**Kick-off: three-jaw pneumatic parallel gripper**

Our customers build loading cells and fit grippers to their robots. They need one that centres heavy round workpieces, gripped from outside or inside. We plan 300 a year.

**Performance at 6 bar**
- Jaw forces together: 6,500 N closing, 6,600 N opening
- Travel: 16 mm a jaw, in step, in 0.25 s
- Workpieces to 33 kg, held by friction
- Fingers to 200 mm long, with 4,600 N left at that length
- Centre repeated within 0.05 mm

Besides the gripping force, each jaw must bear 5,000 N along the gripper's axis, 140 Nm about that axis, 160 Nm about its direction of travel and 180 Nm tipping it along its travel.

**Limits**
- Within a 240 mm circle with the jaws open, and 85 mm high without fingers
- Under 6 kg
- 5 to 80 °C, IP40

**Must fit**
- Robot adapter: three screws on a 150 mm circle, M10 from below or M8 from above, and two 6 mm pins opposite each other on that circle
- Air: filtered, 2 to 8 bar, through G1/8 hose fittings or two outlets in the adapter. The outlets lie 45 mm apart on the same circle, either side of one screw. The customer's valve holds the pressure at an emergency stop.
- Fingers: three M8 screws a jaw at 18.5 mm pitch, located by 12 mm sleeves
- End-of-travel sensing: 8 mm inductive sensors or 4 mm magnetic switches that need 3 mT. Customers buy these themselves.

We have CNC turning and milling, grinding, broaching, sheet metal, welding and an assembly bench. Outside firms cast, forge, mould, heat-treat, coat and wind springs for us.

# The design

**Force inside a 150 mm screw circle**

Each jaw has to give 6,500 / 3 = 2,167 N and move 16 mm in step with the others. A cylinder for each jaw would need 2,167 / 0.6 = 3,610 mm² at 6 bar, a bore of 68 mm before losses. With a 31 mm jaw above it that makes 99 mm, over the 85 mm allowed, and the three would still need linking. So I take one central piston and let a wedge share its thrust. The jaws are then in step by geometry.

The wedge's slope trades force against height. I set it at 40° from the centre line, so 16 mm at the jaw takes 16 / tan 40° = 19.1 mm of piston. At 30° the piston would need 27.7 mm. Cylinder and wedge chamber would each grow by 8.6 mm, and the gripper would stand 93 mm high.

The bore is 130 mm and the rod 32 mm. Closing uses the rod side: 0.6 × π/4 × (130² − 32²) = 7,480 N. I allow 350 N for seal drag. With greased faces at a friction of 0.075, the friction angle is 4.3°, and the jaws together get 7,130 × (cot 44.3° − 0.075) = 6,770 N. The jaws' tipping in their guides takes some more, so I expect about 6,600 N. Opening starts from 7,960 N and should leave about 7,000 N.

A 45° ramp would save height but needs a bore of about 139 mm for 6,500 N. The M10 threads on the customer's circle begin 70 mm from the centre, so only 0.5 mm of wall would remain. With 130 mm there are 5 mm.

**Two housings and a cylinder that crosses their joint**

The body splits 27 mm above the base. The lower housing holds the cylinder, the upper one the jaw guides. The piston's seal travels from 14.7 to 33.8 mm above the base, so it would cross that joint. I carry the cylinder wall up as a collar to 37 mm, inside the upper housing. The collar also centres the two: 136.9 mm in a 137 mm recess. An O-ring seals it, six M6 screws from below hold the halves together, and a dowel sets their angle.

Both housings are 7075-T6 aluminium, turned and milled from bar, then hard anodised. Steel would nearly triple their weight and break the 6 kg limit. At 300 a year a casting die makes little sense, and the T-slots would need milling anyway.

The cylinder floor is 6 mm thick. As a clamped plate at 8 bar it sees 0.75 × 0.8 × 65² / 6² = 70 MPa at its edge; I expect about 100 MPa in the R2 corner. It bulges by about 0.2 mm, so the base is relieved by 0.3 mm there and the gripper still sits flat on its adapter.

**Piston, rod and wedge**

Piston and rod are one turned piece of 7075-T6 with a disc 11.2 mm thick. A split acetal ring guides it; the rim and rod touch only their seals. It stops on the cylinder floor when closed and on a ring of 84 to 100 mm diameter in the roof when open.

The wedge sits on the rod with a spigot and a countersunk M12 screw. Tightened to 100 N m, the screw clamps with about 100 / (0.2 × 0.012) = 42 kN, against a pull of 10 kN at 8 bar. Three ground pads on the wedge's hub run on flat lands in the chamber, which guide it and keep it from turning.

The wedge must both push and pull, so each of its three arms ends in a T-head that runs in a slanted T-groove in a jaw. When closing, the head pulls on two lips, and each contact strip is 2.4 mm wide. With the jaws closed the strips are 8.8 mm long. At 6 bar the force square to the ramp is 7,130 / 3 / 0.70 = 3,400 N, so the pressure is 3,400 / (2 × 2.4 × 8.8) = 80 MPa. Wedge and jaws are therefore 16MnCr5, case-hardened and ground. Under load the arm bends and the jaw tips, which gathers load at the top of the head. Its faces fall away there by 15°.

**Guiding the jaws**

The jaws slide in T-slots cut straight into the upper housing, hard steel on hard anodising with grease. Linear rails would add height and joints. The foot is 41 mm wide and guides with about 0.03 mm of play a side; the neck runs free. The lips over the foot are 13.5 mm thick.

The hard case is the open jaw with a 200 mm finger. 4,600 / 3 = 1,530 N at 208 mm above the hook gives 319 Nm. On an outside grip the foot can react over up to 58 mm, which puts about 5.5 kN on the slot's floor at the arm's open end. On an inside grip the jaw tips the other way, the lever is at most 44.5 mm, and about 7 kN lifts the lip there. That is the weakest place in the body.

**Air and sensing**

The left G1/8 port feeds the room under the piston and opens the jaws. The right one goes up a drilling, across the joint and over the collar into the room above. Opening fills 254 cm³ in 0.25 s, about 80 m/s in the 4 mm drilling. M5 mouths in the base serve the adapter's outlets, and plugs shut them when hoses are used. A plugged purge port leads to the wedge chamber. The gripper has no wiring of its own, and no spring or lock to keep the grip, since the customer's valve holds the pressure at an emergency stop.

The inductive sensors go up into two bores under the front jaws. Each of these jaws carries a small steel dog, set by a screw against a spring and locked from the side. One signals open, the other closed. A 20 × 7 mm magnet in the piston faces two grooves for the magnetic switches. A pin between wedge and rod keeps it pointing there.

**Getting the jaws onto the hooks**

The T-heads hold the jaws captive, so assembly decides some shapes. The piston goes into the lower housing, the upper housing over it, and the six screws in from below. The wedge is set on the rod, still loose. Lifted 29 mm, it lets a jaw slide in until the groove's back meets the hook; lowering it draws the jaw home. A lead-in on the jaw's lips takes the head. With all three in and the piston at its upper stop, the jaws' inner ends clear the M12 screw's head and I can tighten it. A 1.5 mm stainless cover closes the chamber. Service goes the same way backwards.

**Check against the brief**

- Closing 6,500 N, opening 6,600 N: about 6,600 and 7,000 N by estimate, to be tested. Closing has little margin: at a friction of 0.1 it falls to about 6,100 N, so a grease that keeps it to 0.075 must be found and named in the manual, or the bore must grow.
- 16 mm a jaw: met, 16.0 mm. 0.25 s: to be tested.
- 33 kg: met at rest; at a friction of 0.1 the jaws hold 650 N against 324 N of weight, used up by an upward start at 1 g; harder starts need the pads below. With 200 mm fingers 4,600 N hold only 460 N, which an upward start at 0.42 g uses up. For such fingers the manual must therefore ask for pads with a friction of at least 0.3 on the workpiece. They hold 1,380 N, enough for an upward start at 3.2 g, to be tested at the robot's hardest stop; they may mark the workpiece.
- 4,600 N at 200 mm: I estimate 4,800 N, to be tested. For outside grips life isn't shown: the stress at the lip's inner end has to be worked out. Inside grips with fingers beyond about 50 mm pass the fatigue limit at the slot's lip, so full life is missed there. The upper housing's lips must be thicker: 85 − 75.7 leaves 9.3 mm for them. Whether that gives full life with 200 mm fingers at 6 bar, and strength for the jaw loads on top of the grip at 8 bar, has to be worked out; it adds weight.
- Jaw loads of 5,000 N and 140, 160 and 180 Nm: to be worked out with the thicker lips, then tested, with the jaws open and gripping.
- 0.05 mm repeatability: to be tested; the ramps are ground to 0.01 mm.
- 240 mm circle: met, 213 mm with the jaws open. 85 mm high: met as drawn, 75.7 mm; thicker lips may take up the rest.
- 6 kg: about 5 kg as drawn. Lips and jaws 9.3 mm higher would add some 0.3 kg of aluminium and 0.35 kg of steel, so the weight must be checked again with them.
- 2 to 8 bar: to be tested; the housings aren't yet shown to last at 8, as the floor's fatigue after hard anodising and the upper housing's lips are still to be calculated. Fingers of 200 mm are for 6 bar only; at 8 bar the hook's corners would slightly pass their limit. The brief asks for that length at 6 bar, so the manual must set a shorter one for 8 bar, to be worked out from these corners.
- 5 to 80 °C: nitrile and acetal suit it; to be tested. IP40: to be tested. The largest slit into the wedge chamber is 0.5 mm, but the jaws have no wipers, so this is no gripper for coolant.
- Adapter, finger and sensor fits: met, with M10 threads, 9 mm holes for M8 and 6 mm pin holes on the 150 mm circle, M8 at 18.5 mm with 12 mm sleeve seats, 8.2 mm sensor bores and 4.2 mm switch grooves. Air: the G1/8 ports and the base mouths, 45 mm apart, fit, but the base has no O-ring seats, so the buyer must say whether the adapter seals its outlets; if it doesn't, the base needs such seats. The magnetic switches should see just over 4 mT against 3, to be tested.
- 300 a year: suits cutting from bar, plate and sheet; not costed.

The thicker lips are not yet in the model that follows. They must be settled before the gripper is released, and so must the grease or a larger bore, the floor's fatigue, the seal at the adapter's outlets and the manual's rule on finger length at 8 bar.

design.py (build123d, millimetres) builds the pieces and their assembly, and ends with product, the parts list, where each made piece names the folder of its shop programs. Its other words: bodies: what moves as one, the first standing still; joins: how the copies of a body hold; joints: a tree, each at 0 in the pose drawn; flexible: thin and springy; stops: copies that meet at the end of a range; loops: pins that close a linkage; springs: their two ends; order: each copy with the way it comes from, and how far; show: about six seconds of the product at work; stands: false if it is held, hung or bolted down; mounted: what a wall, door or bench holds; along: threaded on before the wire is fixed; part_of: the larger machine; yearly: how many are made in a year; spec: the ratings, loads, sizes and flows of such a product; drives: what moves each axis; tools: tool points with their payload; tolerances: datums, sizes and fits that matter, by piece. Part 1 of 2:

FILE: design.py
"""Three-jaw pneumatic centring gripper: 16 mm a jaw, double-acting, without spring. Drawn closed."""
from math import atan2, cos, degrees, hypot, pi, radians, sin, tan

from build123d import *


# Outline of both housings. Heights count from the base; r runs outward along a jaw or across a flat, t sideways.
BODY_D = 185
FLAT_R = 83.5
ARM_END_R = 88.5
JAW_ANGLES = (90, 210, 330)
FLAT_ANGLES = (30, 150, 270)
JOINT_Z = 27
TOP_Z = 74
SEAM_CHAMFER = 0.2
ARM_W = 78
TOP_ROUND = 6
POCKET_Z = 52.5
POCKET_R = 30
POCKET_FILLET = 5

# Metric coarse threads: pitch and tap drill. A blind core hole runs on past its thread.
PITCH = {4: 0.7, 5: 0.8, 6: 1, 8: 1.25, 10: 1.5, 12: 1.75}
CORE = {4: 3.3, 5: 4.2, 6: 5, 8: 6.8, 10: 8.5, 12: 10.2}
RUN_OUT = 2
DRILL_POINT = 118

# Lead-in chamfers, and the play of ground steel in its guide
LEAD, SEAT_LEAD, THREAD_LEAD = 0.5, 0.3, 0.2
PLAY = 0.08  # the anodising takes 0.025 of it

# Face to the robot's adapter: M10 from below, or ISO 4762 M8 from above, and two ISO 8734 pins of 6
MOUNT_R = 75
MOUNT_THREAD, MOUNT_THREAD_DEPTH = 10, 15
MOUNT_CLEAR = 9
MOUNT_SEAT_D = 14
MOUNT_SEAT_DEPTH = 8.2
LOCATE_D, LOCATE_DEPTH, LOCATE_ANGLES = 6, 10, (0, 180)

# Cylinder; the collar carries the bore on into the upper housing and centres it
BORE_D = 130
FLOOR_Z, BORE_FILLET = 6.3, 2
RELIEF = 0.3  # in the base, as wide as the bore: the floor bulges 0.2 at 8 bar and stays off the adapter
PISTON_STROKE = 19.1
COLLAR_D, COLLAR_Z = 137, 37
ROOF_Z = 37.4
STOP_RING, STOP_PROUD = (84, 100), 0.3  # stopped on this ring of the roof, the piston hardly bends
BORE_LEAD, SEAL_LEAD, SEAL_LEAD_ANGLE = 2, 1.5, 20
HOUSING_SCREW = 6
HOUSING_SCREW_L, HOUSING_SCREW_R, HOUSING_SCREW_SPREAD = 30, 78, 20
HOUSING_SCREW_CLEAR, HOUSING_SEAT_D, HOUSING_SEAT_DEPTH, HOUSING_THREAD_DEPTH = 6.6, 11, 8, 14
DOWEL_D, DOWEL_L, DOWEL_R, DOWEL_ANGLE = 5, 12, 78, 90
DOWEL_SET, DOWEL_HOLE_DEPTH = 7, 6
PIN_PRESS, PIN_SLIP = 0.02, 0.03

# Piston. It runs on its guide ring and on the wedge's pads; rim and rod touch only their seals.
PISTON_T, PISTON_PAD_D = 11.2, 100  # the wide pad lands near the cylinder's wall
PISTON_D, PISTON_LIP_D, LAND = 129.4, 128.4, 1
COATED_PLAY = 0.1  # at collar and guide ring, between two anodised faces
GUIDE_RING_W, GUIDE_RING_T, GUIDE_RING_SLACK, GUIDE_RING_SPLIT = 3, 1.5, 0.1, 3
ROD_D, ROD_FILLET, ROD_GAP = 32, 2.5, 0.25
ROD_LEAD = 1.5  # the bore's chamfer clears the fillet at the stop
PISTON_SCREW, PISTON_SCREW_L, PISTON_THREAD_DEPTH = 12, 35, 27.2  # class 10.9, tightened to 100 N m
SPIGOT_D, SPIGOT_L, SPIGOT_PLAY = 18, 4, 0.02
KEY_PIN_D, KEY_PIN_L, KEY_PIN_R, KEY_PIN_PROUD, KEY_HOLE_D = 3, 8, 12.4, 2.5, 3.2
# The magnet, N42H, looks out midway between a mounting screw and a housing screw: with both in, 4 to 5 mT reach the C-grooves
MAGNET_D, MAGNET_T, MAGNET_R, MAGNET_ANGLE, MAGNET_PLAY = 20, 7, 50.5, 10, 0.25

# O-rings of NBR (bore, cord) and their grooves (root diameter, width; for the riser's seat diameter, depth); the two large rings are stretched 2 to 3%
PISTON_RING, PISTON_GROOVE = (122, 3), (124.8, 3.7)
ROD_RING, ROD_GROOVE = (32, 2.5), (36.2, 3.2)
COLLAR_RING, COLLAR_GROOVE, COLLAR_RING_Z = (130, 2), (133.8, 2.7), 33
RISER_RING, RISER_SEAT = (5, 1.5), (8, 1.2)

# Air: side ports G1/8 (ISO 228), base and purge ports M5
PORT_X = 22.5
OPEN_PORT_Z, CLOSE_PORT_Z = 8.5, 17.5
PORT_D, PORT_PITCH, PORT_CORE, PORT_MOUTH = 9.728, 0.907, 8.8, 10.4
PORT_THREAD_DEPTH, PORT_DEPTH = 9, 15
AIR_D = 4
INLET_DEPTH = 25.5
RISER_Y = -71.5
PLUG, PLUG_L, PLUG_THREAD_DEPTH = 5, 5, 6.5
RISER_DEPTH = 12
NOTCH_D, NOTCH_W, NOTCH_R, NOTCH_Z = 25, 2.5, 63.5, 39
MOUTH_D, MOUTH_R = 26, 53.5
PURGE_Z, PURGE_T, PURGE_DEPTH, PURGE_ANGLE = 47, 11.5, 55, 150

# T-slots and jaws
SLOT_Z, WING_Z = 44.5, 60.5
NECK_W, FOOT_W = 20.5, 41
NECK_GAP = 0.2  # the foot guides, the neck runs free
JAW_TOP_Z = 75.7
JAW_STEP_R = 33.5
JAW_NOSE_R, COVER_GAP = 9.5, 0.3
FINGER_R, FINGER_PITCH, FINGER_HOLES = 41.5, 18.5, 3
FINGER_THREAD = 8
FINGER_THREAD_DEPTH = 15
SLEEVE_D, SLEEVE_DEPTH = 12, 3  # H7, for the centring sleeves of 12 h7 that go in with the fingers

# Wedge hook. Depths are square to the ramp and count inward from the back of the jaw's groove.
RAMP = 40  # from the centre line
RAMP_R = 41  # where the groove's back meets the slot's floor
HOOK_T, LIP_T, LIP_GAP = 5, 5, 0.4
HOOK_W, WEB_W = 13.5, 7.7
GROOVE_FILLET, WEB_FILLET = 0.5, 1  # in the corners of T-groove and T-head; head and lips end where these begin
# Under load an arm bends and its jaw tips. A head's faces fall away toward the top, which keeps the load off the thin edges there.
UNDER_RELIEF, BACK_RELIEF, RELIEF_ANGLE = 3, 1.5, 15
WEDGE_Z, WEDGE_T = 43.5, 10.8
HUB_R, HUB_FILLET, HOOK_TIP_R, HOOK_LEAD = 19, 6.5, 41, 1
WEDGE_SINK_D, WEDGE_CLEAR = 27, 13  # for ISO 10642 M12
GUIDE_R = 26  # three lands between the T-slots guide the wedge's three ground pads
CHAMBER_R, CHAMBER_CORNER, CHAMBER_Z = 24, 8.5, 43
HOOK_ROOM_W, HOOK_ROOM_R = 18, 36
# The lips end below the groove's back in a lead-in. With the wedge lifted, a jaw slides in until that back stops on its hook.
ENTRY_Z, ENTRY_SLOPE, ENTRY_LIFT = 71, 20, 29

# Cover
COVER_T = 1.5
COVER_LONG_R, COVER_SHORT_R, COVER_CORNER = 32.5, 40, 7
COVER_SCREW, COVER_SCREW_R = 4, 31
COVER_SINK_D = 9  # for ISO 10642 M4
COVER_HOLE_D, COVER_SCREW_L, COVER_THREAD_DEPTH = 7, 8, 9.5

# Trip dogs, and the bores of the 8 mm inductive sensors that read them. A dog is locked with the jaws open.
SENSOR_ANGLES = JAW_ANGLES[1:]
SENSOR_SLOT_W = 10.5
SENSOR_R, SENSOR_D = 80, 8.2
SENSOR_STOP_Z, SENSOR_WINDOW_D = 42.7, 7  # a shoulder stops the sensor 1 below the dog's pad
CLAMP_SCREW, CLAMP_Z = 4, 36
CLAMP_SCREW_L = 4
TRACK_W, TRACK_DEPTH = 10, 1.2
TRACK_END_R, TRACK_CORNER = 56.5, 3.2  # a track ends at the open jaw's foot, which keeps the wedge chamber shut to IP40
CHANNEL_W, CHANNEL_Z = 8, 48.5
CHANNEL_R = 58.5
SPRING_SEAT_D, SPRING_SEAT_R = 6, 54
DOG_W, DOG_L, DOG_BORE = 7.8, 20, 4.3
DOG_BELLY, DOG_PAD, DOG_PAD_L = 3.2, 4.8, 6  # below the screw's axis
CLOSED_DOG_R = 64
OPEN_DOG_R = 60  # each pad covers half its sensor 2 before its end of the stroke
DOG_SCREW, DOG_SCREW_L, DOG_THREAD_R = 4, 35, 43
LOCK_SCREW, LOCK_SCREW_L, LOCK_R, LOCK_CLEAR, LOCK_CLEAR_L = 4, 12, 75.5, 4.5, 7
SPRING_D, SPRING_WIRE, SPRING_COILS, SPRING_FREE = 5.5, 0.5, 6, 13

# C-grooves for 4 mm magnetic switches of 3 mT, at the end of a flat, where the piston's magnet faces them
SWITCH_D, SWITCH_MOUTH, SWITCH_R, SWITCH_ANGLE, SWITCH_T = 4.2, 3, 80.7, 30, (-25, -32)

# Worked out from the sizes above
JAW_STROKE = PISTON_STROKE * tan(radians(RAMP))
PISTON_TOP_Z = FLOOR_Z + PISTON_T
PISTON_RING_Z = PISTON_TOP_Z - LAND - PISTON_GROOVE[1] / 2
GUIDE_RING_Z = PISTON_RING_Z - PISTON_GROOVE[1] / 2 - LAND - GUIDE_RING_W / 2
GUIDE_RING_ROOT = BORE_D - COATED_PLAY - 2 * GUIDE_RING_T
PISTON_LIP_Z = GUIDE_RING_Z - GUIDE_RING_W / 2 - LAND
STOP_Z = PISTON_TOP_Z + PISTON_STROKE
ROD_BORE_D = ROD_D + 2 * ROD_GAP
ROD_RING_Z = CHAMBER_Z - LAND - ROD_GROOVE[1] / 2
RISER_ANGLE = degrees(atan2(RISER_Y, PORT_X))
HOUSING_SCREW_ANGLES = [a + side * HOUSING_SCREW_SPREAD for a in JAW_ANGLES for side in (-1, 1)]
FINGER_RADII = [FINGER_R + k * FINGER_PITCH for k in range(FINGER_HOLES)]
JAW_BOTTOM, JAW_WING, JAW_CHANNEL = PLAY / 2, WING_Z - SLOT_Z - PLAY / 2, CHANNEL_Z - SLOT_Z
JAW_STEP, JAW_TOP = TOP_Z - SLOT_Z - COVER_GAP, JAW_TOP_Z - SLOT_Z
JAW_NECK_W, JAW_FOOT_W = NECK_W - 2 * NECK_GAP, FOOT_W - PLAY
ARM_T, ARM_WEB = HOOK_W - 2 * GROOVE_FILLET, WEB_W - 2 * WEB_FILLET
PAD_R = GUIDE_R - PLAY / 2
BORE_LEAD_R, SEAL_LEAD_R = (length * tan(radians(SEAL_LEAD_ANGLE)) for length in (BORE_LEAD, SEAL_LEAD))
BELOW = (Align.CENTER, Align.CENTER, Align.MAX)
ABOVE = (Align.CENTER, Align.CENTER, Align.MIN)


def polar(r, angle, t=0):
    """The point r along a direction and t to its left."""
    a = radians(angle)
    return r * cos(a) - t * sin(a), r * sin(a) + t * cos(a)


SWITCH_PLACES = [polar(SWITCH_R, SWITCH_ANGLE, t) for t in SWITCH_T]


def from_above(x, y, z):
    return Location((x, y, z))


def from_below(x, y, z):
    return Location((x, y, z), (180, 0, 0))


def from_outside(r, angle, z, t=0):
    """A place on an upright face, with its z axis pointing out of it."""
    return Plane((*polar(r, angle, t), z), x_dir=(0, 0, 1), z_dir=(*polar(1, angle), 0)).location


def turned(profile):
    """The solid that a closed list of (radius, z) sweeps about z."""
    with BuildPart() as body:
        with BuildSketch(Plane.XZ):
            with BuildLine():
                Polyline(*profile, close=True)
            make_face()
        revolve(axis=Axis.Z)
    return body.part


def point_length(d):
    return d / 2 / tan(radians(DRILL_POINT / 2))


def hole(d, depth, lead=0, flat=False):
    """A hole down from z = 0, with a chamfer at its mouth and the drill's point or a flat floor."""
    mouth = [(d / 2 + lead, 0), (d / 2, -lead)] if lead else [(d / 2, 0)]
    return turned([(0, 0), *mouth, (d / 2, -depth), (0, -depth - (0 if flat else point_length(d)))])


def core_depth(size, depth):
    return depth + RUN_OUT * PITCH[size]


def tapped(size, depth, drilled=None):
    """A tapped hole down from z = 0, in a core hole that runs deeper."""
    return hole(size, depth, THREAD_LEAD, flat=True) + hole(CORE[size], drilled or core_depth(size, depth))


def reamed(d, depth, lead=LEAD):
    """A blind pin hole, in a pilot hole that runs deeper."""
    return hole(d, depth, lead, flat=True) + hole(pilot(d), depth + 1)


def pilot(d):
    return round(d) - 0.2


def outline():
    """The round body with three flats and three arm ends."""
    with BuildSketch() as plan:
        Circle(BODY_D / 2)
        add(triangle(FLAT_R, FLAT_ANGLES), mode=Mode.INTERSECT)
        add(triangle(ARM_END_R, JAW_ANGLES), mode=Mode.INTERSECT)
    return plan.sketch


def switch_grooves():
    with BuildSketch() as plan:
        with Locations(*[Location(place, SWITCH_ANGLE) for place in SWITCH_PLACES]):
            Circle(SWITCH_D / 2)
            Rectangle(SWITCH_D, SWITCH_MOUTH, align=(Align.MIN, Align.CENTER))
    return plan.sketch


def open_slots(width, r, angles):
    """Round-ended slots from radius r out through the body."""
    with BuildSketch() as plan:
        with Locations(*[Location(polar(r, a), a) for a in angles]):
            Circle(width / 2)
            Rectangle(BODY_D / 2, width, align=(Align.MIN, Align.CENTER))
    return plan.sketch


def groove(z, width, root_d, out_d):
    """The ring that an O-ring's groove takes away."""
    return turned([(root_d / 2, z - width / 2), (out_d / 2, z - width / 2), (out_d / 2, z + width / 2), (root_d / 2, z + width / 2)])


def triangle(r, angles):
    """The triangle whose sides lie r from the centre and face these angles."""
    with BuildSketch() as plan:
        RegularPolygon(r, 3, major_radius=False, rotation=angles[0] + 60)
    return plan.sketch


def hexagon(flat_r, jaw_r):
    """Three sides that face the flats and three that face the jaws."""
    with BuildSketch() as plan:
        add(triangle(flat_r, FLAT_ANGLES))
        add(triangle(jaw_r, JAW_ANGLES), mode=Mode.INTERSECT)
    return plan.sketch


def chamber_outline():
    with BuildSketch() as plan:
        add(hexagon(GUIDE_R, CHAMBER_R))
        fillet(plan.vertices(), CHAMBER_CORNER)
    return plan.sketch


def arm_ends(top):
    """What the three arm ends leave, with their rounded top edges."""
    with BuildPart() as ends:
        extrude(triangle(ARM_END_R, JAW_ANGLES), top)
        fillet(ends.edges().group_by(Axis.Z)[-1], TOP_ROUND)
    return ends.part


def arms(floor, top):
    """What the three pockets leave: arms with rounded top edges and filleted feet, on a plate."""
    with BuildPart() as star:
        with BuildSketch() as plan:
            with PolarLocations(BODY_D / 3, 3, JAW_ANGLES[0]):
                Rectangle(2 * BODY_D / 3, ARM_W)
            fillet(plan.vertices().sort_by_distance((0, 0, 0))[:3], POCKET_R)
        extrude(amount=top)
        Cylinder(BODY_D, floor, align=ABOVE)
        for z, radius in ((top, TOP_ROUND), (floor, POCKET_FILLET)):
            fillet([e for e in star.edges().filter_by_position(Axis.Z, z, z) if hypot((e @ 0.5).X, (e @ 0.5).Y) < BODY_D / 2], radius)
    return star.part


def ramp_plane(z):
    """The back of a jaw's groove, where the slot's floor is at z: its z axis points into the jaw, its x axis down the ramp."""
    s, c = sin(radians(RAMP)), cos(radians(RAMP))
    return Plane((RAMP_R, 0, z), x_dir=(s, 0, -c), z_dir=(c, 0, s))


def on_ramp(z, depth=0):
    """The radius at height z of the face that lies this deep inside the groove's back."""
    return RAMP_R - (z - SLOT_Z) * tan(radians(RAMP)) - depth / cos(radians(RAMP))


def entry_plane():
    """The lead-in on a jaw's lips, from the line where it meets their ramp: its x axis points down into the groove."""
    s, c = sin(radians(ENTRY_SLOPE)), cos(radians(ENTRY_SLOPE))
    return Plane((on_ramp(ENTRY_Z, HOOK_T), 0, ENTRY_Z - SLOT_Z), x_dir=(c, 0, -s), z_dir=(s, 0, c))


def make_lower_housing():
    """The cylinder. Origin: the middle of the base."""
    bore, collar = BORE_D / 2, (COLLAR_D - COATED_PLAY) / 2
    with BuildPart() as housing:
        extrude(outline(), JOINT_Z)
        chamfer(housing.edges().filter_by(Plane.XY), SEAM_CHAMFER)
        # Collar and cylinder, each with a lead-in for its O-ring
        add(turned([(0, JOINT_Z), (collar, JOINT_Z), (collar, COLLAR_Z - LEAD), (collar - LEAD, COLLAR_Z), (0, COLLAR_Z)]))
        add(groove(COLLAR_RING_Z, COLLAR_GROOVE[1], COLLAR_GROOVE[0], COLLAR_D), mode=Mode.SUBTRACT)
        add(turned([(0, FLOOR_Z), (bore, FLOOR_Z), (bore, COLLAR_Z - BORE_LEAD), (bore + BORE_LEAD_R, COLLAR_Z), (0, COLLAR_Z)]), mode=Mode.SUBTRACT)
        fillet(housing.edges().filter_by(GeomType.CIRCLE).filter_by_position(Axis.Z, FLOOR_Z, FLOOR_Z), BORE_FILLET)
        # Ways for the sensors
        extrude(open_slots(SENSOR_SLOT_W, SENSOR_R, SENSOR_ANGLES), JOINT_Z, mode=Mode.SUBTRACT)
        extrude(switch_grooves(), JOINT_Z, mode=Mode.SUBTRACT)
        # Mounting face, relieved under the floor
        add(turned([(0, 0), (bore + RELIEF, 0), (bore, RELIEF), (0, RELIEF)]), mode=Mode.SUBTRACT)
        with Locations(*[from_below(*polar(MOUNT_R, a), 0) for a in FLAT_ANGLES]):
            add(tapped(MOUNT_THREAD, MOUNT_THREAD_DEPTH, JOINT_Z), mode=Mode.SUBTRACT)
        with Locations(*[from_below(*polar(MOUNT_R, a), 0) for a in LOCATE_ANGLES]):
            add(reamed(LOCATE_D, LOCATE_DEPTH), mode=Mode.SUBTRACT)
        # Screws and dowel to the upper housing
        with Locations(*[from_below(*polar(HOUSING_SCREW_R, a), 0) for a in HOUSING_SCREW_ANGLES]):
            add(hole(HOUSING_SCREW_CLEAR, JOINT_Z), mode=Mode.SUBTRACT)
            add(hole(HOUSING_SEAT_D, HOUSING_SEAT_DEPTH, flat=True), mode=Mode.SUBTRACT)
        with Locations(from_above(*polar(DOWEL_R, DOWEL_ANGLE), JOINT_Z)):
            add(reamed(DOWEL_D - PIN_PRESS, DOWEL_SET), mode=Mode.SUBTRACT)
        # Side ports; the left one leads under the piston and opens the jaws
        with Locations(from_outside(FLAT_R, 270, OPEN_PORT_Z, -PORT_X), from_outside(FLAT_R, 270, CLOSE_PORT_Z, PORT_X)):
            add(hole(PORT_D, PORT_THREAD_DEPTH, (PORT_MOUTH - PORT_D) / 2, flat=True), mode=Mode.SUBTRACT)
            add(hole(PORT_CORE, PORT_DEPTH, flat=True), mode=Mode.SUBTRACT)
        with Locations(from_outside(FLAT_R, 270, OPEN_PORT_Z, -PORT_X)):
            add(hole(AIR_D, INLET_DEPTH), mode=Mode.SUBTRACT)
        # Base ports; the right one goes on as the riser to the room above the piston
        with Locations(from_below(-PORT_X, RISER_Y, 0)):
            add(tapped(PLUG, PLUG_THREAD_DEPTH), mode=Mode.SUBTRACT)
        with Locations(from_below(PORT_X, RISER_Y, 0)):
            add(tapped(PLUG, PLUG_THREAD_DEPTH, JOINT_Z), mode=Mode.SUBTRACT)
        with Locations(from_above(PORT_X, RISER_Y, JOINT_Z)):
            add(hole(*RISER_SEAT, flat=True), mode=Mode.SUBTRACT)
    return housing.part


def make_upper_housing():
    """The guide body. Origin: the middle of the joint face."""
    top, pocket, slot, wing, chamber, roof, stop = (z - JOINT_Z for z in (TOP_Z, POCKET_Z, SLOT_Z, WING_Z, CHAMBER_Z, ROOF_Z, STOP_Z))
    recess, rod = COLLAR_D / 2, ROD_BORE_D / 2
    with BuildPart() as housing:
        # Three rounded arms between three pockets
        Cylinder(BODY_D / 2, top, align=ABOVE, rotation=(0, 0, FLAT_ANGLES[0]))
        fillet(housing.edges().sort_by(Axis.Z)[-1], TOP_ROUND)
        add(arm_ends(top), mode=Mode.INTERSECT)
        add(arms(pocket, top), mode=Mode.INTERSECT)
        extrude(triangle(FLAT_R, FLAT_ANGLES), top, mode=Mode.INTERSECT)
        chamfer(housing.edges().group_by(Axis.Z)[0], SEAM_CHAMFER)
        # Wedge chamber, with a lead-in for the wedge's pads, and room for the three hooks
        with BuildSketch(Plane.XY.offset(chamber)):
            add(chamber_outline())
        extrude(amount=top, mode=Mode.SUBTRACT)
        chamfer(housing.faces().sort_by(Axis.Z)[-1].inner_wires()[0].edges(), LEAD)
        with BuildSketch(Plane.XY.offset(chamber)):
            with PolarLocations(HOOK_ROOM_R / 2, 3, JAW_ANGLES[0]):
                SlotCenterToCenter(HOOK_ROOM_R, HOOK_ROOM_W)
        extrude(amount=top, mode=Mode.SUBTRACT)
        # T-slots
        for angle in JAW_ANGLES:
            with BuildSketch(Plane.YZ.rotated((0, 0, angle))):
                with Locations((0, slot)):
                    Rectangle(FOOT_W, wing - slot, align=(Align.CENTER, Align.MIN))
                    Rectangle(NECK_W, top, align=(Align.CENTER, Align.MIN))
            extrude(amount=BODY_D / 2, mode=Mode.SUBTRACT)
        # Recess for the collar, cylinder roof with the piston's stop ring, and the rod's bore with its seal groove
        add(turned([(0, 0), (recess + SEAL_LEAD_R, 0), (recess, SEAL_LEAD), (recess, roof), (STOP_RING[1] / 2, stop), (STOP_RING[0] / 2, stop),
                    (rod + ROD_LEAD, stop + STOP_PROUD), (rod, stop + STOP_PROUD + ROD_LEAD), (rod, chamber), (0, chamber)]), mode=Mode.SUBTRACT)
        add(groove(ROD_RING_Z - JOINT_Z, ROD_GROOVE[1], ROD_GROOVE[0], ROD_D), mode=Mode.SUBTRACT)
        # The riser ends in a notch that opens over the collar
        with Locations(from_below(PORT_X, RISER_Y, 0)):
            add(hole(AIR_D, RISER_DEPTH), mode=Mode.SUBTRACT)
        with BuildSketch(Plane.XY.offset(NOTCH_Z - JOINT_Z)):
            SlotCenterPoint(polar((MOUTH_R + NOTCH_R) / 2, RISER_ANGLE), polar(NOTCH_R, RISER_ANGLE), NOTCH_D)
            with Locations(polar(MOUTH_R, RISER_ANGLE)):
                Circle(MOUTH_D / 2)
        extrude(amount=-NOTCH_W, mode=Mode.SUBTRACT)
        # Purge port into the wedge chamber
        with Locations(from_outside(FLAT_R, PURGE_ANGLE, PURGE_Z - JOINT_Z, PURGE_T)):
            add(tapped(PLUG, PLUG_THREAD_DEPTH, PURGE_DEPTH), mode=Mode.SUBTRACT)
        # Mounting holes, housing screws, dowel and cover screws
        with Locations(*[from_above(*polar(MOUNT_R, a), pocket) for a in FLAT_ANGLES]):
            add(hole(MOUNT_CLEAR, pocket), mode=Mode.SUBTRACT)
            add(hole(MOUNT_SEAT_D, MOUNT_SEAT_DEPTH, flat=True), mode=Mode.SUBTRACT)
        with Locations(*[from_below(*polar(HOUSING_SCREW_R, a), 0) for a in HOUSING_SCREW_ANGLES]):
            add(tapped(HOUSING_SCREW, HOUSING_THREAD_DEPTH), mode=Mode.SUBTRACT)
        with Locations(from_below(*polar(DOWEL_R, DOWEL_ANGLE), 0)):
            add(reamed(DOWEL_D + PIN_SLIP, DOWEL_HOLE_DEPTH), mode=Mode.SUBTRACT)
        with Locations(*[from_above(*polar(COVER_SCREW_R, a), top) for a in FLAT_ANGLES]):
            add(tapped(COVER_SCREW, COVER_THREAD_DEPTH), mode=Mode.SUBTRACT)
            add(hole(COVER_SCREW, COVER_SCREW, (COVER_HOLE_D - COVER_SCREW) / 2, flat=True), mode=Mode.SUBTRACT)
        # Tracks of the trip dogs, sensor bores with their stops and clamp screws, and C-grooves
        with BuildSketch(Plane.XY.offset(slot)):
            with Locations(*[Location(polar(TRACK_END_R, a), a) for a in SENSOR_ANGLES]):
                RectangleRounded(BODY_D / 2, TRACK_W, TRACK_CORNER, align=(Align.MIN, Align.CENTER))
        extrude(amount=-TRACK_DEPTH, mode=Mode.SUBTRACT)
        with Locations(*[from_below(*polar(SENSOR_R, a), 0) for a in SENSOR_ANGLES]):
            add(hole(SENSOR_D, SENSOR_STOP_Z - JOINT_Z, SEAT_LEAD, flat=True), mode=Mode.SUBTRACT)
            add(hole(SENSOR_WINDOW_D, slot), mode=Mode.SUBTRACT)
        with Locations(*[from_outside(ARM_END_R, a, CLAMP_Z - JOINT_Z) for a in SENSOR_ANGLES]):
            add(hole(CLAMP_SCREW, ARM_END_R - SENSOR_R, THREAD_LEAD, flat=True), mode=Mode.SUBTRACT)
        extrude(switch_grooves(), pocket, mode=Mode.SUBTRACT)
    return housing.part


def make_piston():
    """Piston and rod in one. Origin: the middle of the underside."""
    rim, lip, rod, end, ring = PISTON_D / 2, PISTON_LIP_D / 2, ROD_D / 2, WEDGE_Z - FLOOR_Z, GUIDE_RING_Z - FLOOR_Z
    with BuildPart() as piston:
        # The underside rises toward a narrower lip, so that the air gets beneath it
        add(turned([(0, 0), (PISTON_PAD_D / 2, 0), (lip, PISTON_LIP_Z - FLOOR_Z), (lip, ring), (rim, ring), (rim, PISTON_T - SEAT_LEAD), (rim - SEAT_LEAD, PISTON_T),
                    (rod, PISTON_T), (rod, end - SEAL_LEAD), (rod - SEAL_LEAD_R, end), (0, end)]))
        fillet(piston.edges().filter_by(GeomType.CIRCLE).filter_by_position(Axis.Z, PISTON_T, PISTON_T).sort_by(SortBy.RADIUS)[0], ROD_FILLET)
        add(groove(PISTON_RING_Z - FLOOR_Z, PISTON_GROOVE[1], PISTON_GROOVE[0], BORE_D), mode=Mode.SUBTRACT)
        add(groove(ring, GUIDE_RING_W, GUIDE_RING_ROOT, BORE_D), mode=Mode.SUBTRACT)
        # Seat and thread for the wedge, and the pin that turns the magnet toward the C-grooves
        with Locations(from_above(0, 0, end)):
            add(hole(SPIGOT_D, SPIGOT_L + LEAD, SEAT_LEAD, flat=True), mode=Mode.SUBTRACT)
            add(tapped(PISTON_SCREW, PISTON_THREAD_DEPTH), mode=Mode.SUBTRACT)
        with Locations(from_above(*polar(KEY_PIN_R, MAGNET_ANGLE), end)):
            add(reamed(KEY_PIN_D - PIN_PRESS, KEY_PIN_L - KEY_PIN_PROUD, SEAT_LEAD), mode=Mode.SUBTRACT)
        with Locations(from_above(*polar(MAGNET_R, MAGNET_ANGLE), PISTON_T)):
            add(hole(MAGNET_D + MAGNET_PLAY, MAGNET_T + MAGNET_PLAY, SEAT_LEAD, flat=True), mode=Mode.SUBTRACT)
    return piston.part


def wedge_outline(pad_r=PAD_R):
    """A hub with three guide pads, and three arms whose tips have a lead-in."""
    with BuildSketch() as plan:
        add(hexagon(pad_r, HUB_R))
        with PolarLocations(HOOK_TIP_R / 2, 3, JAW_ANGLES[0]):
            Rectangle(HOOK_TIP_R, ARM_T)
        fillet(plan.vertices().sort_by_distance((0, 0, 0))[:6], HUB_FILLET)
        chamfer(plan.vertices().sort_by_distance((0, 0, 0))[-6:], HOOK_LEAD)
    return plan.sketch


def arm_face(depth, relief=0, lean=0):
    """(r, z) of a slanted face of the wedge, from below it to above it; over the height of its relief it leans off the ramp."""
    knee = WEDGE_T - relief
    r = on_ramp(WEDGE_Z + knee, depth)
    return [(on_ramp(WEDGE_Z - SPIGOT_L, depth), -SPIGOT_L), (r, knee), (r - (relief + SPIGOT_L) * tan(radians(RAMP + lean)), WEDGE_T + SPIGOT_L)]


HEAD_BACK = arm_face(PLAY / 2, BACK_RELIEF, RELIEF_ANGLE)
HEAD_UNDER = arm_face(HOOK_T - PLAY / 2, UNDER_RELIEF, -RELIEF_ANGLE)
WEB_FOOT = arm_face(HOOK_T - PLAY / 2 + LIP_T + LIP_GAP)[::2]


def hook_cuts():
    """What an arm along +x loses: a groove with round corners in each side, and its end."""
    with BuildPart() as cuts:
        with BuildSketch(Plane.XZ.offset(ARM_WEB / 2)):
            with BuildLine():
                Polyline(*HEAD_UNDER, *reversed(WEB_FOOT), close=True)
            make_face()
        extrude(amount=HOOK_W, dir=(0, -1, 0))
        fillet(cuts.edges().group_by(Axis.Y)[-1], WEB_FILLET)
        mirror(about=Plane.XZ)
        with BuildSketch(Plane.XZ):
            with BuildLine():
                Polyline(*HEAD_BACK, (HEAD_BACK[0][0], HEAD_BACK[-1][1]), close=True)
            make_face()
        extrude(amount=ARM_T, both=True)
    return cuts.part


def make_wedge_hook():
    """Origin: the middle of the shoulder that sits on the rod."""
    spigot = (SPIGOT_D - SPIGOT_PLAY) / 2
    with BuildPart() as wedge:
        extrude(wedge_outline(), WEDGE_T)
        chamfer([e for e in wedge.edges().filter_by(Plane.XY) if abs(hypot(e.center().X, e.center().Y) - PAD_R) < 0.01], LEAD)
        # Each arm ends in a ramp, and two grooves for the jaw's lips leave a T-head on it
        with Locations(*[Rot(0, 0, angle) for angle in JAW_ANGLES]):
            add(hook_cuts(), mode=Mode.SUBTRACT)
        # Spigot, screw seat and pin hole
        add(turned([(0, 0), (spigot, 0), (spigot, LEAD - SPIGOT_L), (spigot - LEAD, -SPIGOT_L), (0, -SPIGOT_L)]))
        with Locations(from_above(0, 0, WEDGE_T)):
            add(hole(WEDGE_CLEAR, WEDGE_T + SPIGOT_L, (WEDGE_SINK_D - WEDGE_CLEAR) / 2), mode=Mode.SUBTRACT)
        with Locations(from_below(*polar(KEY_PIN_R, MAGNET_ANGLE), 0)):
            add(hole(KEY_HOLE_D, KEY_PIN_PROUD + LEAD, LEAD, flat=True), mode=Mode.SUBTRACT)
    return wedge.part


def make_base_jaw():
    """Lies along +x. Origin: on the gripper's centre line when it is closed, level with the slot's floor."""
    reach, ramp = 2 * ARM_END_R, ramp_plane(0)
    with BuildPart() as jaw:
        with BuildSketch(Plane.YZ.offset(JAW_NOSE_R)):
            with Locations((0, JAW_BOTTOM)):
                Rectangle(JAW_FOOT_W, JAW_WING - JAW_BOTTOM, align=(Align.CENTER, Align.MIN))
                Rectangle(JAW_NECK_W, JAW_TOP - JAW_BOTTOM, align=(Align.CENTER, Align.MIN))
        extrude(amount=ARM_END_R - JAW_NOSE_R)
        # The inner end runs under the cover
        with Locations((0, 0, JAW_STEP)):
            Box(2 * JAW_STEP_R, FOOT_W, JAW_TOP, align=ABOVE, mode=Mode.SUBTRACT)
        # Slanted end, with a lead-in for the slot and the T-groove for the hook, whose lips have a lead-in between its walls
        with Locations(ramp.offset(-HOOK_T - LIP_T).location):
            Box(reach, reach, reach, align=BELOW, mode=Mode.SUBTRACT)
        slanted = jaw.faces().filter_by(ramp)[0]
        chamfer([e for e in slanted.edges() if abs(e.center().Y) > JAW_FOOT_W / 2 - LEAD], LEAD)
        with BuildSketch(ramp.location * Pos(0, 0, -HOOK_T / 2) * Rot(0, 90, 0)):
            RectangleRounded(HOOK_T, HOOK_W, GROOVE_FILLET)
        extrude(amount=reach, both=True, mode=Mode.SUBTRACT)
        with Locations(ramp.location):
            Box(reach, WEB_W, HOOK_T + LIP_T, align=BELOW, mode=Mode.SUBTRACT)
        with BuildSketch(entry_plane().location * Pos(LEAD, 0, HOOK_T) * Rot(0, 90, 0)):
            RectangleRounded(2 * HOOK_T, HOOK_W, GROOVE_FILLET)
        extrude(amount=-reach, mode=Mode.SUBTRACT)
        # Finger holes with their sleeve seats
        with Locations(*[from_above(r, 0, JAW_TOP) for r in FINGER_RADII]):
            add(tapped(FINGER_THREAD, FINGER_THREAD_DEPTH), mode=Mode.SUBTRACT)
            add(hole(SLEEVE_D, SLEEVE_DEPTH, SEAT_LEAD, flat=True), mode=Mode.SUBTRACT)
        # Channel of the trip dog, with its spring seat, adjusting thread and lock screw
        with BuildSketch(Plane.XY.offset(JAW_CHANNEL)):
            add(open_slots(CHANNEL_W, CHANNEL_R, [0]))
        extrude(amount=-CHANNEL_W, mode=Mode.SUBTRACT)
        with BuildSketch(Plane.XY.offset(JAW_CHANNEL)):
            add(open_slots(CHANNEL_W, CHANNEL_R, [0]))
            split(bisect_by=Plane.XZ)
        revolve(axis=Axis((0, 0, JAW_CHANNEL), (1, 0, 0)), mode=Mode.SUBTRACT)
        with Locations(from_outside(ARM_END_R, 0, JAW_CHANNEL)):
            add(hole(SPRING_SEAT_D, ARM_END_R - SPRING_SEAT_R, flat=True), mode=Mode.SUBTRACT)
            add(tapped(DOG_SCREW, ARM_END_R - DOG_THREAD_R), mode=Mode.SUBTRACT)
        with Locations(from_outside(JAW_FOOT_W / 2, -90, JAW_CHANNEL, LOCK_R)):
            add(hole(LOCK_SCREW, JAW_FOOT_W / 2, flat=True), mode=Mode.SUBTRACT)
            add(hole(LOCK_CLEAR, LOCK_CLEAR_L), mode=Mode.SUBTRACT)
    return jaw.part


def cover_outline():
    """A triangle with cut and rounded corners."""
    with BuildSketch() as plan:
        add(hexagon(COVER_SHORT_R, COVER_LONG_R))
        fillet(plan.vertices(), COVER_CORNER)
    return plan.sketch


def make_cover():
    with BuildPart() as cover:
        extrude(cover_outline(), COVER_T)
        with Locations(*[from_above(*polar(COVER_SCREW_R, a), COVER_T) for a in FLAT_ANGLES]):
            add(hole(COVER_HOLE_D, COVER_T, (COVER_SINK_D - COVER_HOLE_D) / 2), mode=Mode.SUBTRACT)
    return cover.part


def dog_section(below):
    with BuildSketch() as section:
        Circle(DOG_W / 2)
        split(bisect_by=Plane.XZ, keep=Keep.BOTTOM)
        Rectangle(DOG_W, below, align=(Align.CENTER, Align.MAX))
    return section.sketch


def make_trip_dog():
    """Lies along z, with the pad that the sensor reads at z = 0, toward -y."""
    with BuildPart() as dog:
        extrude(dog_section(DOG_PAD), DOG_PAD_L, dir=(0, 0, 1))
        extrude(dog_section(DOG_BELLY), DOG_L, dir=(0, 0, 1))
        with Locations(from_above(0, 0, DOG_L)):
            add(hole(DOG_BORE, DOG_L), mode=Mode.SUBTRACT)
    return dog.part


def dog_spring(length):
    """The room that the coils take"""
    with BuildPart() as spring:
        with BuildSketch():
            Circle(SPRING_D / 2)
            Circle(SPRING_D / 2 - SPRING_WIRE, mode=Mode.SUBTRACT)
        extrude(amount=length)
    return spring.part


def make_open_dog_spring():
    return dog_spring(OPEN_DOG_R - SPRING_SEAT_R)


def make_closed_dog_spring():
    return dog_spring(CLOSED_DOG_R - SPRING_SEAT_R)


def screw(profile, top, key, depth):
    """A bought screw: its turned profile and its hexagon socket."""
    with BuildPart() as body:
        add(turned(profile))
        with BuildSketch(Plane.XY.offset(top)):
            RegularPolygon(key / 2, 6, major_radius=False)
        extrude(amount=-depth, mode=Mode.SUBTRACT)
    return body.part


def screw_tip(d, length):
    edge = min(0.12 * d, 0.6)
    return [(d / 2, edge - length), (d / 2 - edge, -length), (0, -length)]


def make_cap_screw(d, length):
    head, key = {4: (7, 3), 6: (10, 5)}[d]
    return screw([(0, d), (0.45 * head, d), (head / 2, 0.9 * d), (head / 2, 0), (d / 2, 0), *screw_tip(d, length)], d, key, 0.55 * d)


def make_countersunk_screw(d, length):
    head, key = 2.24 * d, {4: 2.5, 12: 8}[d]
    return screw([(0, 0), (head / 2, 0), (d / 2, (d - head) / 2), *screw_tip(d, length)], 0, key, 0.44 * d)


def make_set_screw(d, length):
    return screw([(0, 0), (d / 2, 0), *screw_tip(d, length)], 0, d / 2, 0.39 * min(length, 12))


def make_pin(d, length, edge):
    return turned([(0, 0), (d / 2 - edge, 0), (d / 2, edge), (d / 2, length - edge), (d / 2 - edge, length), (0, length)])


def make_o_ring(bore, cord):
    """At the bore that it has when fitted, with its cord as round as before it is squeezed"""
    with BuildPart() as ring:
        Torus((bore + cord) / 2, cord / 2)
    return ring.part


def make_guide_ring():
    """Split, so that it springs over the piston's lip and the air passes it."""
    with BuildPart() as ring:
        add(groove(0, GUIDE_RING_W - GUIDE_RING_SLACK, GUIDE_RING_ROOT, GUIDE_RING_ROOT + 2 * GUIDE_RING_T))
        Box(BORE_D, GUIDE_RING_SPLIT, GUIDE_RING_W, align=(Align.MIN, Align.CENTER, Align.CENTER), mode=Mode.SUBTRACT)
    return ring.part


def in_channel(angle, r, outward=True):
    """A place on the axis of a jaw's channel, with y up."""
    way = polar(1 if outward else -1, angle)
    return Plane((*polar(r, angle), CHANNEL_Z), x_dir=(-way[1], way[0], 0), z_dir=(*way, 0)).location

REAR, LEFT, RIGHT = JAW_ANGLES

if __name__ == "__main__":
    jaw, dog = make_base_jaw(), make_trip_dog()
    housing_screw = make_cap_screw(HOUSING_SCREW, HOUSING_SCREW_L)
    cover_screw = make_countersunk_screw(COVER_SCREW, COVER_SCREW_L)
    dog_screw = make_cap_screw(DOG_SCREW, DOG_SCREW_L)
    lock_screw = make_set_screw(LOCK_SCREW, LOCK_SCREW_L)
    clamp_screw = make_set_screw(CLAMP_SCREW, CLAMP_SCREW_L)
    plug = make_set_screw(PLUG, PLUG_L)
    assembly = Compound(children=[
        Location() * make_lower_housing(),  # Lower housing-1
        Location((0, 0, JOINT_Z)) * make_upper_housing(),  # Upper housing-1
        Location((0, 0, FLOOR_Z)) * make_piston(),  # Piston-1
        Location((0, 0, WEDGE_Z)) * make_wedge_hook(),  # Wedge hook-1
        *[Location((0, 0, SLOT_Z), a) * jaw for a in JAW_ANGLES],  # Base jaw
        Location((0, 0, TOP_Z)) * make_cover(),  # Cover-1
        *[from_above(*polar(COVER_SCREW_R, a), TOP_Z + COVER_T) * cover_screw for a in FLAT_ANGLES],  # Cover screw, thread lock
        *[from_below(*polar(HOUSING_SCREW_R, a), HOUSING_SEAT_DEPTH) * housing_screw for a in HOUSING_SCREW_ANGLES],  # Housing screw
        from_above(*polar(DOWEL_R, DOWEL_ANGLE), JOINT_Z - DOWEL_SET) * make_pin(DOWEL_D, DOWEL_L, 0.5),  # Housing dowel-1
        from_above(0, 0, WEDGE_Z + WEDGE_T - (WEDGE_SINK_D - 2.24 * PISTON_SCREW) / 2) * make_countersunk_screw(PISTON_SCREW, PISTON_SCREW_L),  # Piston screw, thread lock-1
        from_above(*polar(KEY_PIN_R, MAGNET_ANGLE), WEDGE_Z + KEY_PIN_PROUD - KEY_PIN_L) * make_pin(KEY_PIN_D, KEY_PIN_L, 0.3),  # Wedge pin-1
        from_above(*polar(MAGNET_R, MAGNET_ANGLE), PISTON_TOP_Z - MAGNET_T - MAGNET_PLAY) * make_pin(MAGNET_D, MAGNET_T, 0.15),  # Piston magnet-1
        from_above(0, 0, PISTON_RING_Z) * make_o_ring(PISTON_GROOVE[0], PISTON_RING[1]),  # Piston seal NBR-1
        from_above(0, 0, GUIDE_RING_Z) * make_guide_ring(),  # Piston guide ring-1
        from_above(0, 0, ROD_RING_Z) * make_o_ring(*ROD_RING),  # Rod seal NBR-1
        from_above(0, 0, COLLAR_RING_Z) * make_o_ring(COLLAR_GROOVE[0], COLLAR_RING[1]),  # Housing seal NBR-1
        from_above(PORT_X, RISER_Y, JOINT_Z - RISER_SEAT[1] / 2) * make_o_ring(*RISER_RING),  # Riser seal NBR-1
        *[from_below(x, RISER_Y, THREAD_LEAD) * plug for x in (-PORT_X, PORT_X)],  # Port plug, sealant
        from_outside(FLAT_R - THREAD_LEAD, PURGE_ANGLE, PURGE_Z, PURGE_T) * plug,  # Port plug, sealant-3
        in_channel(LEFT, OPEN_DOG_R) * dog,  # Trip dog-1
        in_channel(RIGHT, CLOSED_DOG_R + DOG_L, outward=False) * dog,  # Trip dog-2
        in_channel(LEFT, SPRING_SEAT_R) * make_open_dog_spring(),  # Open dog spring-1
        in_channel(RIGHT, SPRING_SEAT_R) * make_closed_dog_spring(),  # Closed dog spring-1
        *[in_channel(a, r + DOG_L) * dog_screw for a, r in ((LEFT, OPEN_DOG_R), (RIGHT, CLOSED_DOG_R))],  # Dog adjusting screw
        *[from_outside(DOG_W / 2 + LOCK_SCREW_L, a - 90, CHANNEL_Z, LOCK_R) * lock_screw for a in SENSOR_ANGLES],  # Dog lock screw, thread lock
        *[from_outside(ARM_END_R, a, CLAMP_Z) * clamp_screw for a in SENSOR_ANGLES],  # Sensor clamp screw, thread lock
    ])


def copies(name, count):
    return [f"{name}-{k + 1}" for k in range(count)]


def outward(angle):
    return [*polar(1, angle), 0]


def thrust(bar, rod=0):
    return round(bar / 10 * pi / 4 * (BORE_D**2 - rod**2))


def on_finger(angle, up=0, out=0):
    return [*polar(FINGER_RADII[1] + out, angle), JAW_TOP_Z + up]


def ramp_faces(gap):
    """(r, t) of a point on a groove's back and on each lip; gap further in lie the faces of its hook."""
    return [(on_ramp(HOOK_Z, gap), 0), *[(on_ramp(HOOK_Z, HOOK_T - gap), side * (WEB_W + ARM_T) / 4) for side in (-1, 1)]]


def dog_steps(k, angle, spring):
    """A jaw with its trip dog, built aside."""
    return [{"put": [f"Base jaw-{k + 1}"]},
            {"put": [spring], "from": outward(angle), "travel": 35},
            {"put": [f"Trip dog-{k}"], "from": outward(angle), "travel": 30},
            {"put": [f"Dog adjusting screw-{k}"], "from": outward(angle), "travel": 45},
            {"put": [f"Dog lock screw, thread lock-{k}"], "from": outward(angle - 90), "travel": 20}]


def jaws_out(jaws, travel, shift):
    return {copy: list(shift + Vector(outward(JAWS[body])) * travel) for body in jaws for copy in BODIES[body]}


def hook_on(jaw, angle, hooked):
    """With the wedge lifted, a jaw slides in until it stops on its hook, short of its place; the sinking wedge then draws it home.
    Shifts count from that jaw: the housing stands back by as much, and the jaws already hooked stand as far out."""
    short = ENTRY_LIFT * tan(radians(RAMP))
    back = Vector(outward(angle)) * -short
    aside = dict.fromkeys(CASE + PISTON, list(back)) | {"Wedge hook-1": list(back + Vector(UP) * ENTRY_LIFT)} | jaws_out(hooked, short, back)
    return {"put": [jaw], "from": outward(angle), "travel": 65, "aside": aside}


def screw_wedge():
    """The piston stands at its upper stop, so that the screw's head passes the open jaws. Shifts count from the piston."""
    down = Vector(DOWN) * PISTON_STROKE
    return {"put": ["Piston screw, thread lock-1"], "from": UP, "travel": 45, "aside": dict.fromkeys(CASE, list(down)) | jaws_out(JAWS, JAW_STROKE, down)}


UP, DOWN = [0, 0, 1], [0, 0, -1]
ANODISED, GROUND = "#4d4245 hard anodised aluminium", "ground steel"
FINE = "ISO 2768-fH"
# Ratings: pressures, the sum of the jaw forces at the usual pressure, and what one guide bears beside them, in N and N m
USUAL_BAR, MOST_BAR, STROKE_SECONDS = 6, 8, 0.25
CLOSING, OPENING, LONG_FINGER, LONG_FINGER_FORCE = 6500, 6600, 200, 4600
AXIAL, TWIST, ROLL, TILT = 5000, 140, 160, 180
HOOK_Z = (SLOT_Z + WEDGE_Z + WEDGE_T) / 2
HOOK_R = on_ramp(HOOK_Z, HOOK_T / 2)
# A point on each face that guides a jaw; the slots share one floor, and each lip runs on into the next slot
WING_MID = (NECK_W + FOOT_W) / 4
SLOT_FACES = [(REAR, WING_MID, SLOT_Z), *[(a, WING_MID, WING_Z) for a in JAW_ANGLES], *[(a, side * FOOT_W / 2, CHANNEL_Z) for a in JAW_ANGLES for side in (-1, 1)]]
JAW_FACES = [(WING_MID, JAW_BOTTOM), *[(side * t, z) for side in (-1, 1) for t, z in ((WING_MID, JAW_WING), (JAW_FOOT_W / 2, JAW_WING / 2))]]
JAWS = {"rear jaw": REAR, "left jaw": LEFT, "right jaw": RIGHT}
PISTON = ["Piston-1", "Wedge pin-1", "Piston magnet-1", "Piston seal NBR-1", "Piston guide ring-1"]
BODIES = {
    "housing": ["Lower housing-1", "Upper housing-1"],
    "piston": [*PISTON, "Wedge hook-1", "Piston screw, thread lock-1"],
    "rear jaw": ["Base jaw-1"],
    "left jaw": ["Base jaw-2", "Trip dog-1", "Open dog spring-1", "Dog adjusting screw-1", "Dog lock screw, thread lock-1"],
    "right jaw": ["Base jaw-3", "Trip dog-2", "Closed dog spring-1", "Dog adjusting screw-2", "Dog lock screw, thread lock-2"],
}
CASE = [*BODIES["housing"], *copies("Housing screw", 6), "Housing dowel-1", *copies("Port plug, sealant", 3), *copies("Sensor clamp screw, thread lock", 2),
        "Rod seal NBR-1", "Housing seal NBR-1", "Riser seal NBR-1"]

product = {
    "name": "Three-jaw pneumatic centring gripper",
    "yearly": 300,
    "pieces": {
        "Lower housing": {"folder": "lower_housing", "material": "aluminium 7075-T6", "finish": ANODISED},
        "Upper housing": {"folder": "upper_housing", "material": "aluminium 7075-T6", "finish": ANODISED},
        "Piston": {"folder": "piston", "material": "aluminium 7075-T6", "finish": "#7a6f5a hard anodised aluminium"},
        "Wedge hook": {"folder": "wedge_hook", "material": "case-hardening steel 16MnCr5", "finish": GROUND},
        "Base jaw": {"folder": "base_jaw", "material": "case-hardening steel 16MnCr5", "finish": GROUND},
        "Cover": {"folder": "cover", "material": "stainless steel 304", "finish": "stainless steel"},
        "Trip dog": {"folder": "trip_dog", "material": "free-cutting steel 11SMnPb30", "finish": "nickel"},
        # One spring, drawn at its two fitted lengths
        "Open dog spring": {"folder": "open_dog_spring", "material": "spring steel", "finish": "steel"},
        "Closed dog spring": {"folder": "closed_dog_spring", "material": "spring steel", "finish": "steel"},
        "Cover screw, thread lock": {"bought": f"ISO10642 M{COVER_SCREW}x{COVER_SCREW_L}", "finish": "zinc steel"},
        "Housing screw": {"bought": f"ISO4762 M{HOUSING_SCREW}x{HOUSING_SCREW_L}"},
        "Housing dowel": {"bought": f"ISO2338 {DOWEL_D}x{DOWEL_L}"},
        "Piston screw, thread lock": {"bought": f"ISO10642 M{PISTON_SCREW}x{PISTON_SCREW_L} 10.9"},
        "Wedge pin": {"bought": f"ISO2338 {KEY_PIN_D}x{KEY_PIN_L}"},
        "Piston magnet": {"bought": f"MAGNET {MAGNET_D}x{MAGNET_T}"},
        "Piston seal NBR": {"bought": "ORING {}x{}".format(*PISTON_RING), "material": "rubber NBR"},
        "Piston guide ring": {"bought": f"split piston guide ring {BORE_D} x {GUIDE_RING_W} x {GUIDE_RING_T}", "material": "acetal (POM)", "finish": "black plastic", "grams": 2.5, "flexible": True},
        "Rod seal NBR": {"bought": "ORING {}x{}".format(*ROD_RING), "material": "rubber NBR"},
        "Housing seal NBR": {"bought": "ORING {}x{}".format(*COLLAR_RING), "material": "rubber NBR"},
        "Riser seal NBR": {"bought": "ORING {}x{}".format(*RISER_RING), "material": "rubber NBR"},
        "Port plug, sealant": {"bought": f"ISO4026 M{PLUG}x{PLUG_L}"},
        "Dog adjusting screw": {"bought": f"ISO4762 M{DOG_SCREW}x{DOG_SCREW_L}", "finish": "zinc steel"},
        # On these two the lock is a nylon patch, so that they can be set again
        "Dog lock screw, thread lock": {"bought": f"ISO4026 M{LOCK_SCREW}x{LOCK_SCREW_L}"},
        "Sensor clamp screw, thread lock": {"bought": f"ISO4026 M{CLAMP_SCREW}x{CLAMP_SCREW_L}", "finish": "zinc steel"},
    },
    # A dog can be set over 6 mm along its channel; here it stands as set and moves with its jaw
    "bodies": BODIES,
    "joins": [["Housing dowel-1", "Lower housing-1", "press"], ["Wedge pin-1", "Piston-1", "press"], ["Piston magnet-1", "Piston-1", "glue"]],
    # The piston's two stops end the jaws' travel too.
    "joints": [
        {"name": "piston", "type": "slide", "on": "housing", "moves": "piston", "at": [0, 0, ROD_RING_Z], "axis": UP, "range": [0, PISTON_STROKE]},
        *[{"name": body, "type": "slide", "on": "housing", "moves": body, "at": [*polar(FINGER_RADII[1], a), (SLOT_Z + WING_Z) / 2], "axis": outward(a), "range": [0, JAW_STROKE]}
          for body, a in JAWS.items()],
    ],
    "stops": [{"joint": "piston", "at": 0, "between": ["Piston-1", "Lower housing-1"]},
              {"joint": "piston", "at": PISTON_STROKE, "between": ["Piston-1", "Upper housing-1"]}],
    # Each T-head of the wedge runs in the slanted groove of its jaw.
    "loops": [{"type": "slot", "between": [body, "piston"], "at": [*polar(HOOK_R, a), HOOK_Z], "axis": outward(a + 90), "along": [*polar(-sin(radians(RAMP)), a), cos(radians(RAMP))]}
              for body, a in JAWS.items()],
    # The valve belongs to the robot, and the sensors are accessories: the gripper has no electrics.
    # The thrust is that of closing; opening gives 6% more
    "drives": [{"joint": "piston", "by": ["Lower housing-1", "Piston-1"], "rated": thrust(USUAL_BAR, ROD_D), "peak": thrust(MOST_BAR, ROD_D), "speed": round(PISTON_STROKE / STROKE_SECONDS)}],
    "tools": [{"on": "Base jaw-1", "at": on_finger(REAR), "payload_kg": 33}],
    "springs": [{"copy": copy, "from": [body, [*polar(SPRING_SEAT_R, JAWS[body]), CHANNEL_Z]], "to": [body, [*polar(r, JAWS[body]), CHANNEL_Z]]}
                for copy, body, r in (("Open dog spring-1", "left jaw", OPEN_DOG_R), ("Closed dog spring-1", "right jaw", CLOSED_DOG_R))],
    "order": [
        {"put": ["Lower housing-1"]},
        {"put": ["Port plug, sealant-1", "Port plug, sealant-2"], "from": DOWN, "travel": 10},
        {"put": ["Housing dowel-1", "Riser seal NBR-1", "Housing seal NBR-1"], "from": UP, "travel": 20},
        {"group": "piston", "steps": [
            {"put": ["Piston-1"]},
            {"put": ["Piston magnet-1", "Wedge pin-1", "Piston seal NBR-1"], "from": UP, "travel": 40},
            {"put": ["Piston guide ring-1"], "from": DOWN, "travel": 10}]},
        {"put": ["@piston"], "from": UP, "travel": 40},
        {"group": "upper housing", "steps": [
            {"put": ["Upper housing-1"]},
            {"put": ["Rod seal NBR-1"], "from": DOWN, "travel": 20},
            {"put": ["Port plug, sealant-3"], "from": outward(PURGE_ANGLE), "travel": 10},
            *[{"put": [f"Sensor clamp screw, thread lock-{k + 1}"], "from": outward(a), "travel": 10} for k, a in enumerate(SENSOR_ANGLES)]]},
        {"put": ["@upper housing"], "from": UP, "travel": 30},
        {"put": copies("Housing screw", 6), "from": DOWN, "travel": 45},
        {"put": ["Wedge hook-1"], "from": UP, "travel": 45},
        hook_on("Base jaw-1", REAR, []),
        {"group": "left jaw", "steps": dog_steps(1, LEFT, "Open dog spring-1")},
        hook_on("@left jaw", LEFT, ["rear jaw"]),
        {"group": "right jaw", "steps": dog_steps(2, RIGHT, "Closed dog spring-1")},
        hook_on("@right jaw", RIGHT, ["rear jaw", "left jaw"]),
        screw_wedge(),
        {"put": ["Cover-1"], "from": UP, "travel": 10},
        {"put": copies("Cover screw, thread lock", 3), "from": UP, "travel": 15},
    ],
    "show": [{"move": {"piston": PISTON_STROKE}, "seconds": 1.5}, {"move": {"piston": 0}, "seconds": 1.5},
             {"move": {"piston": PISTON_STROKE}, "seconds": 1.5}, {"move": {"piston": 0}, "seconds": 1.5}],
    "part_of": "industrial robot",
    "stands": False,
    "mounted": ["Lower housing-1"],
    # Sizes hold before anodising. The fine class keeps the wedge clear of the cover and of its chamber's floor.
    # The ramps, held to the wedge's pads and to each jaw's inner sleeve seat, do the centring.
    "tolerances": {
        "Lower housing": {"general": FINE, "datums": [[MOUNT_R, 0, JOINT_Z], [(COLLAR_D - COATED_PLAY) / 2, 0, JOINT_Z + 2 * SEAL_LEAD]],
                          "features": [{"at": [BORE_D / 2, 0, PISTON_TOP_Z], "size": "H7", "position": 0.04, "ra": 0.4},
                                       {"at": [(COLLAR_D - COATED_PLAY) / 2, 0, JOINT_Z + 2 * SEAL_LEAD], "size": "h7"},
                                       {"at": [COLLAR_GROOVE[0] / 2, 0, COLLAR_RING_Z], "size": "h9", "ra": 1.6},
                                       *[{"at": [GUIDE_R, 0, z], "place": 0.05} for z in (RELIEF, FLOOR_Z)],
                                       *[{"at": [*polar(MOUNT_R, a), LOCATE_DEPTH / 2], "size": "H7", "position": 0.04} for a in LOCATE_ANGLES]]},
        "Upper housing": {"general": FINE, "datums": [[MOUNT_R, 0, 0], [COLLAR_D / 2, 0, DOWEL_SET / 2]],
                          "features": [{"at": [COLLAR_D / 2, 0, DOWEL_SET / 2], "size": "H7", "ra": 1.6},
                                       {"at": [ROD_BORE_D / 2, 0, CHAMBER_Z - JOINT_Z - LAND / 2], "size": "H9", "position": 0.03},
                                       {"at": [ROD_GROOVE[0] / 2, 0, ROD_RING_Z - JOINT_Z], "size": "H9", "position": 0.05, "ra": 1.6},
                                       *[{"at": [*polar(GUIDE_R, a), HOOK_Z - JOINT_Z], "place": 0.02, "ra": 0.8} for a in FLAT_ANGLES],
                                       *[{"at": [*polar(FINGER_RADII[1], a, t), z - JOINT_Z], "place": 0.02, "ra": 0.8} for a, t, z in SLOT_FACES]]},
        "Piston": {"general": FINE, "datums": [[-KEY_PIN_R, 0, WEDGE_Z - FLOOR_Z], [SPIGOT_D / 2, 0, WEDGE_Z - FLOOR_Z - SPIGOT_L / 2]],
                   "features": [{"at": [SPIGOT_D / 2, 0, WEDGE_Z - FLOOR_Z - SPIGOT_L / 2], "size": "H7"},
                                {"at": [ROD_D / 2, 0, 2 * PISTON_T], "size": "h7", "position": 0.03, "ra": 0.4},
                                {"at": [PISTON_D / 2, 0, PISTON_T - LAND / 2], "size": "h9"},
                                {"at": [GUIDE_RING_ROOT / 2, 0, GUIDE_RING_Z - FLOOR_Z], "size": "h7", "position": 0.03},
                                {"at": [PISTON_GROOVE[0] / 2, 0, PISTON_RING_Z - FLOOR_Z], "size": "h9", "ra": 1.6}]},
        "Wedge hook": {"general": FINE, "datums": [[-KEY_PIN_R, 0, 0], [(SPIGOT_D - SPIGOT_PLAY) / 2, 0, -SPIGOT_L / 2], [*polar(PAD_R, FLAT_ANGLES[2]), WEDGE_T / 2]],
                       "features": [{"at": [(SPIGOT_D - SPIGOT_PLAY) / 2, 0, -SPIGOT_L / 2], "size": "h6"},
                                    *[{"at": [*polar(PAD_R, a), WEDGE_T / 2], "place": 0.005, "ra": 0.4} for a in FLAT_ANGLES],
                                    *[{"at": [*polar(r, a, t), HOOK_Z - WEDGE_Z], "place": 0.01, "ra": 0.4} for a in JAW_ANGLES for r, t in ramp_faces(PLAY / 2)]]},
        "Base jaw": {"general": FINE, "datums": [[FINGER_R, HOOK_W, JAW_BOTTOM], [FINGER_R, JAW_FOOT_W / 2, JAW_WING / 2], [FINGER_R + SLEEVE_D / 2, 0, JAW_TOP - SLEEVE_DEPTH / 2]],
                     "features": [*[{"at": [r, 0, JAW_TOP - SLEEVE_DEPTH / 2], "d": SLEEVE_D, "size": "H7", "position": 0.04} for r in FINGER_RADII],
                                  *[{"at": [FINGER_RADII[1], t, z], "place": 0.005, "ra": 0.4} for t, z in JAW_FACES],
                                  *[{"at": [r, t, HOOK_Z - SLOT_Z], "place": 0.01, "ra": 0.4} for r, t in ramp_faces(0)]]},
    },
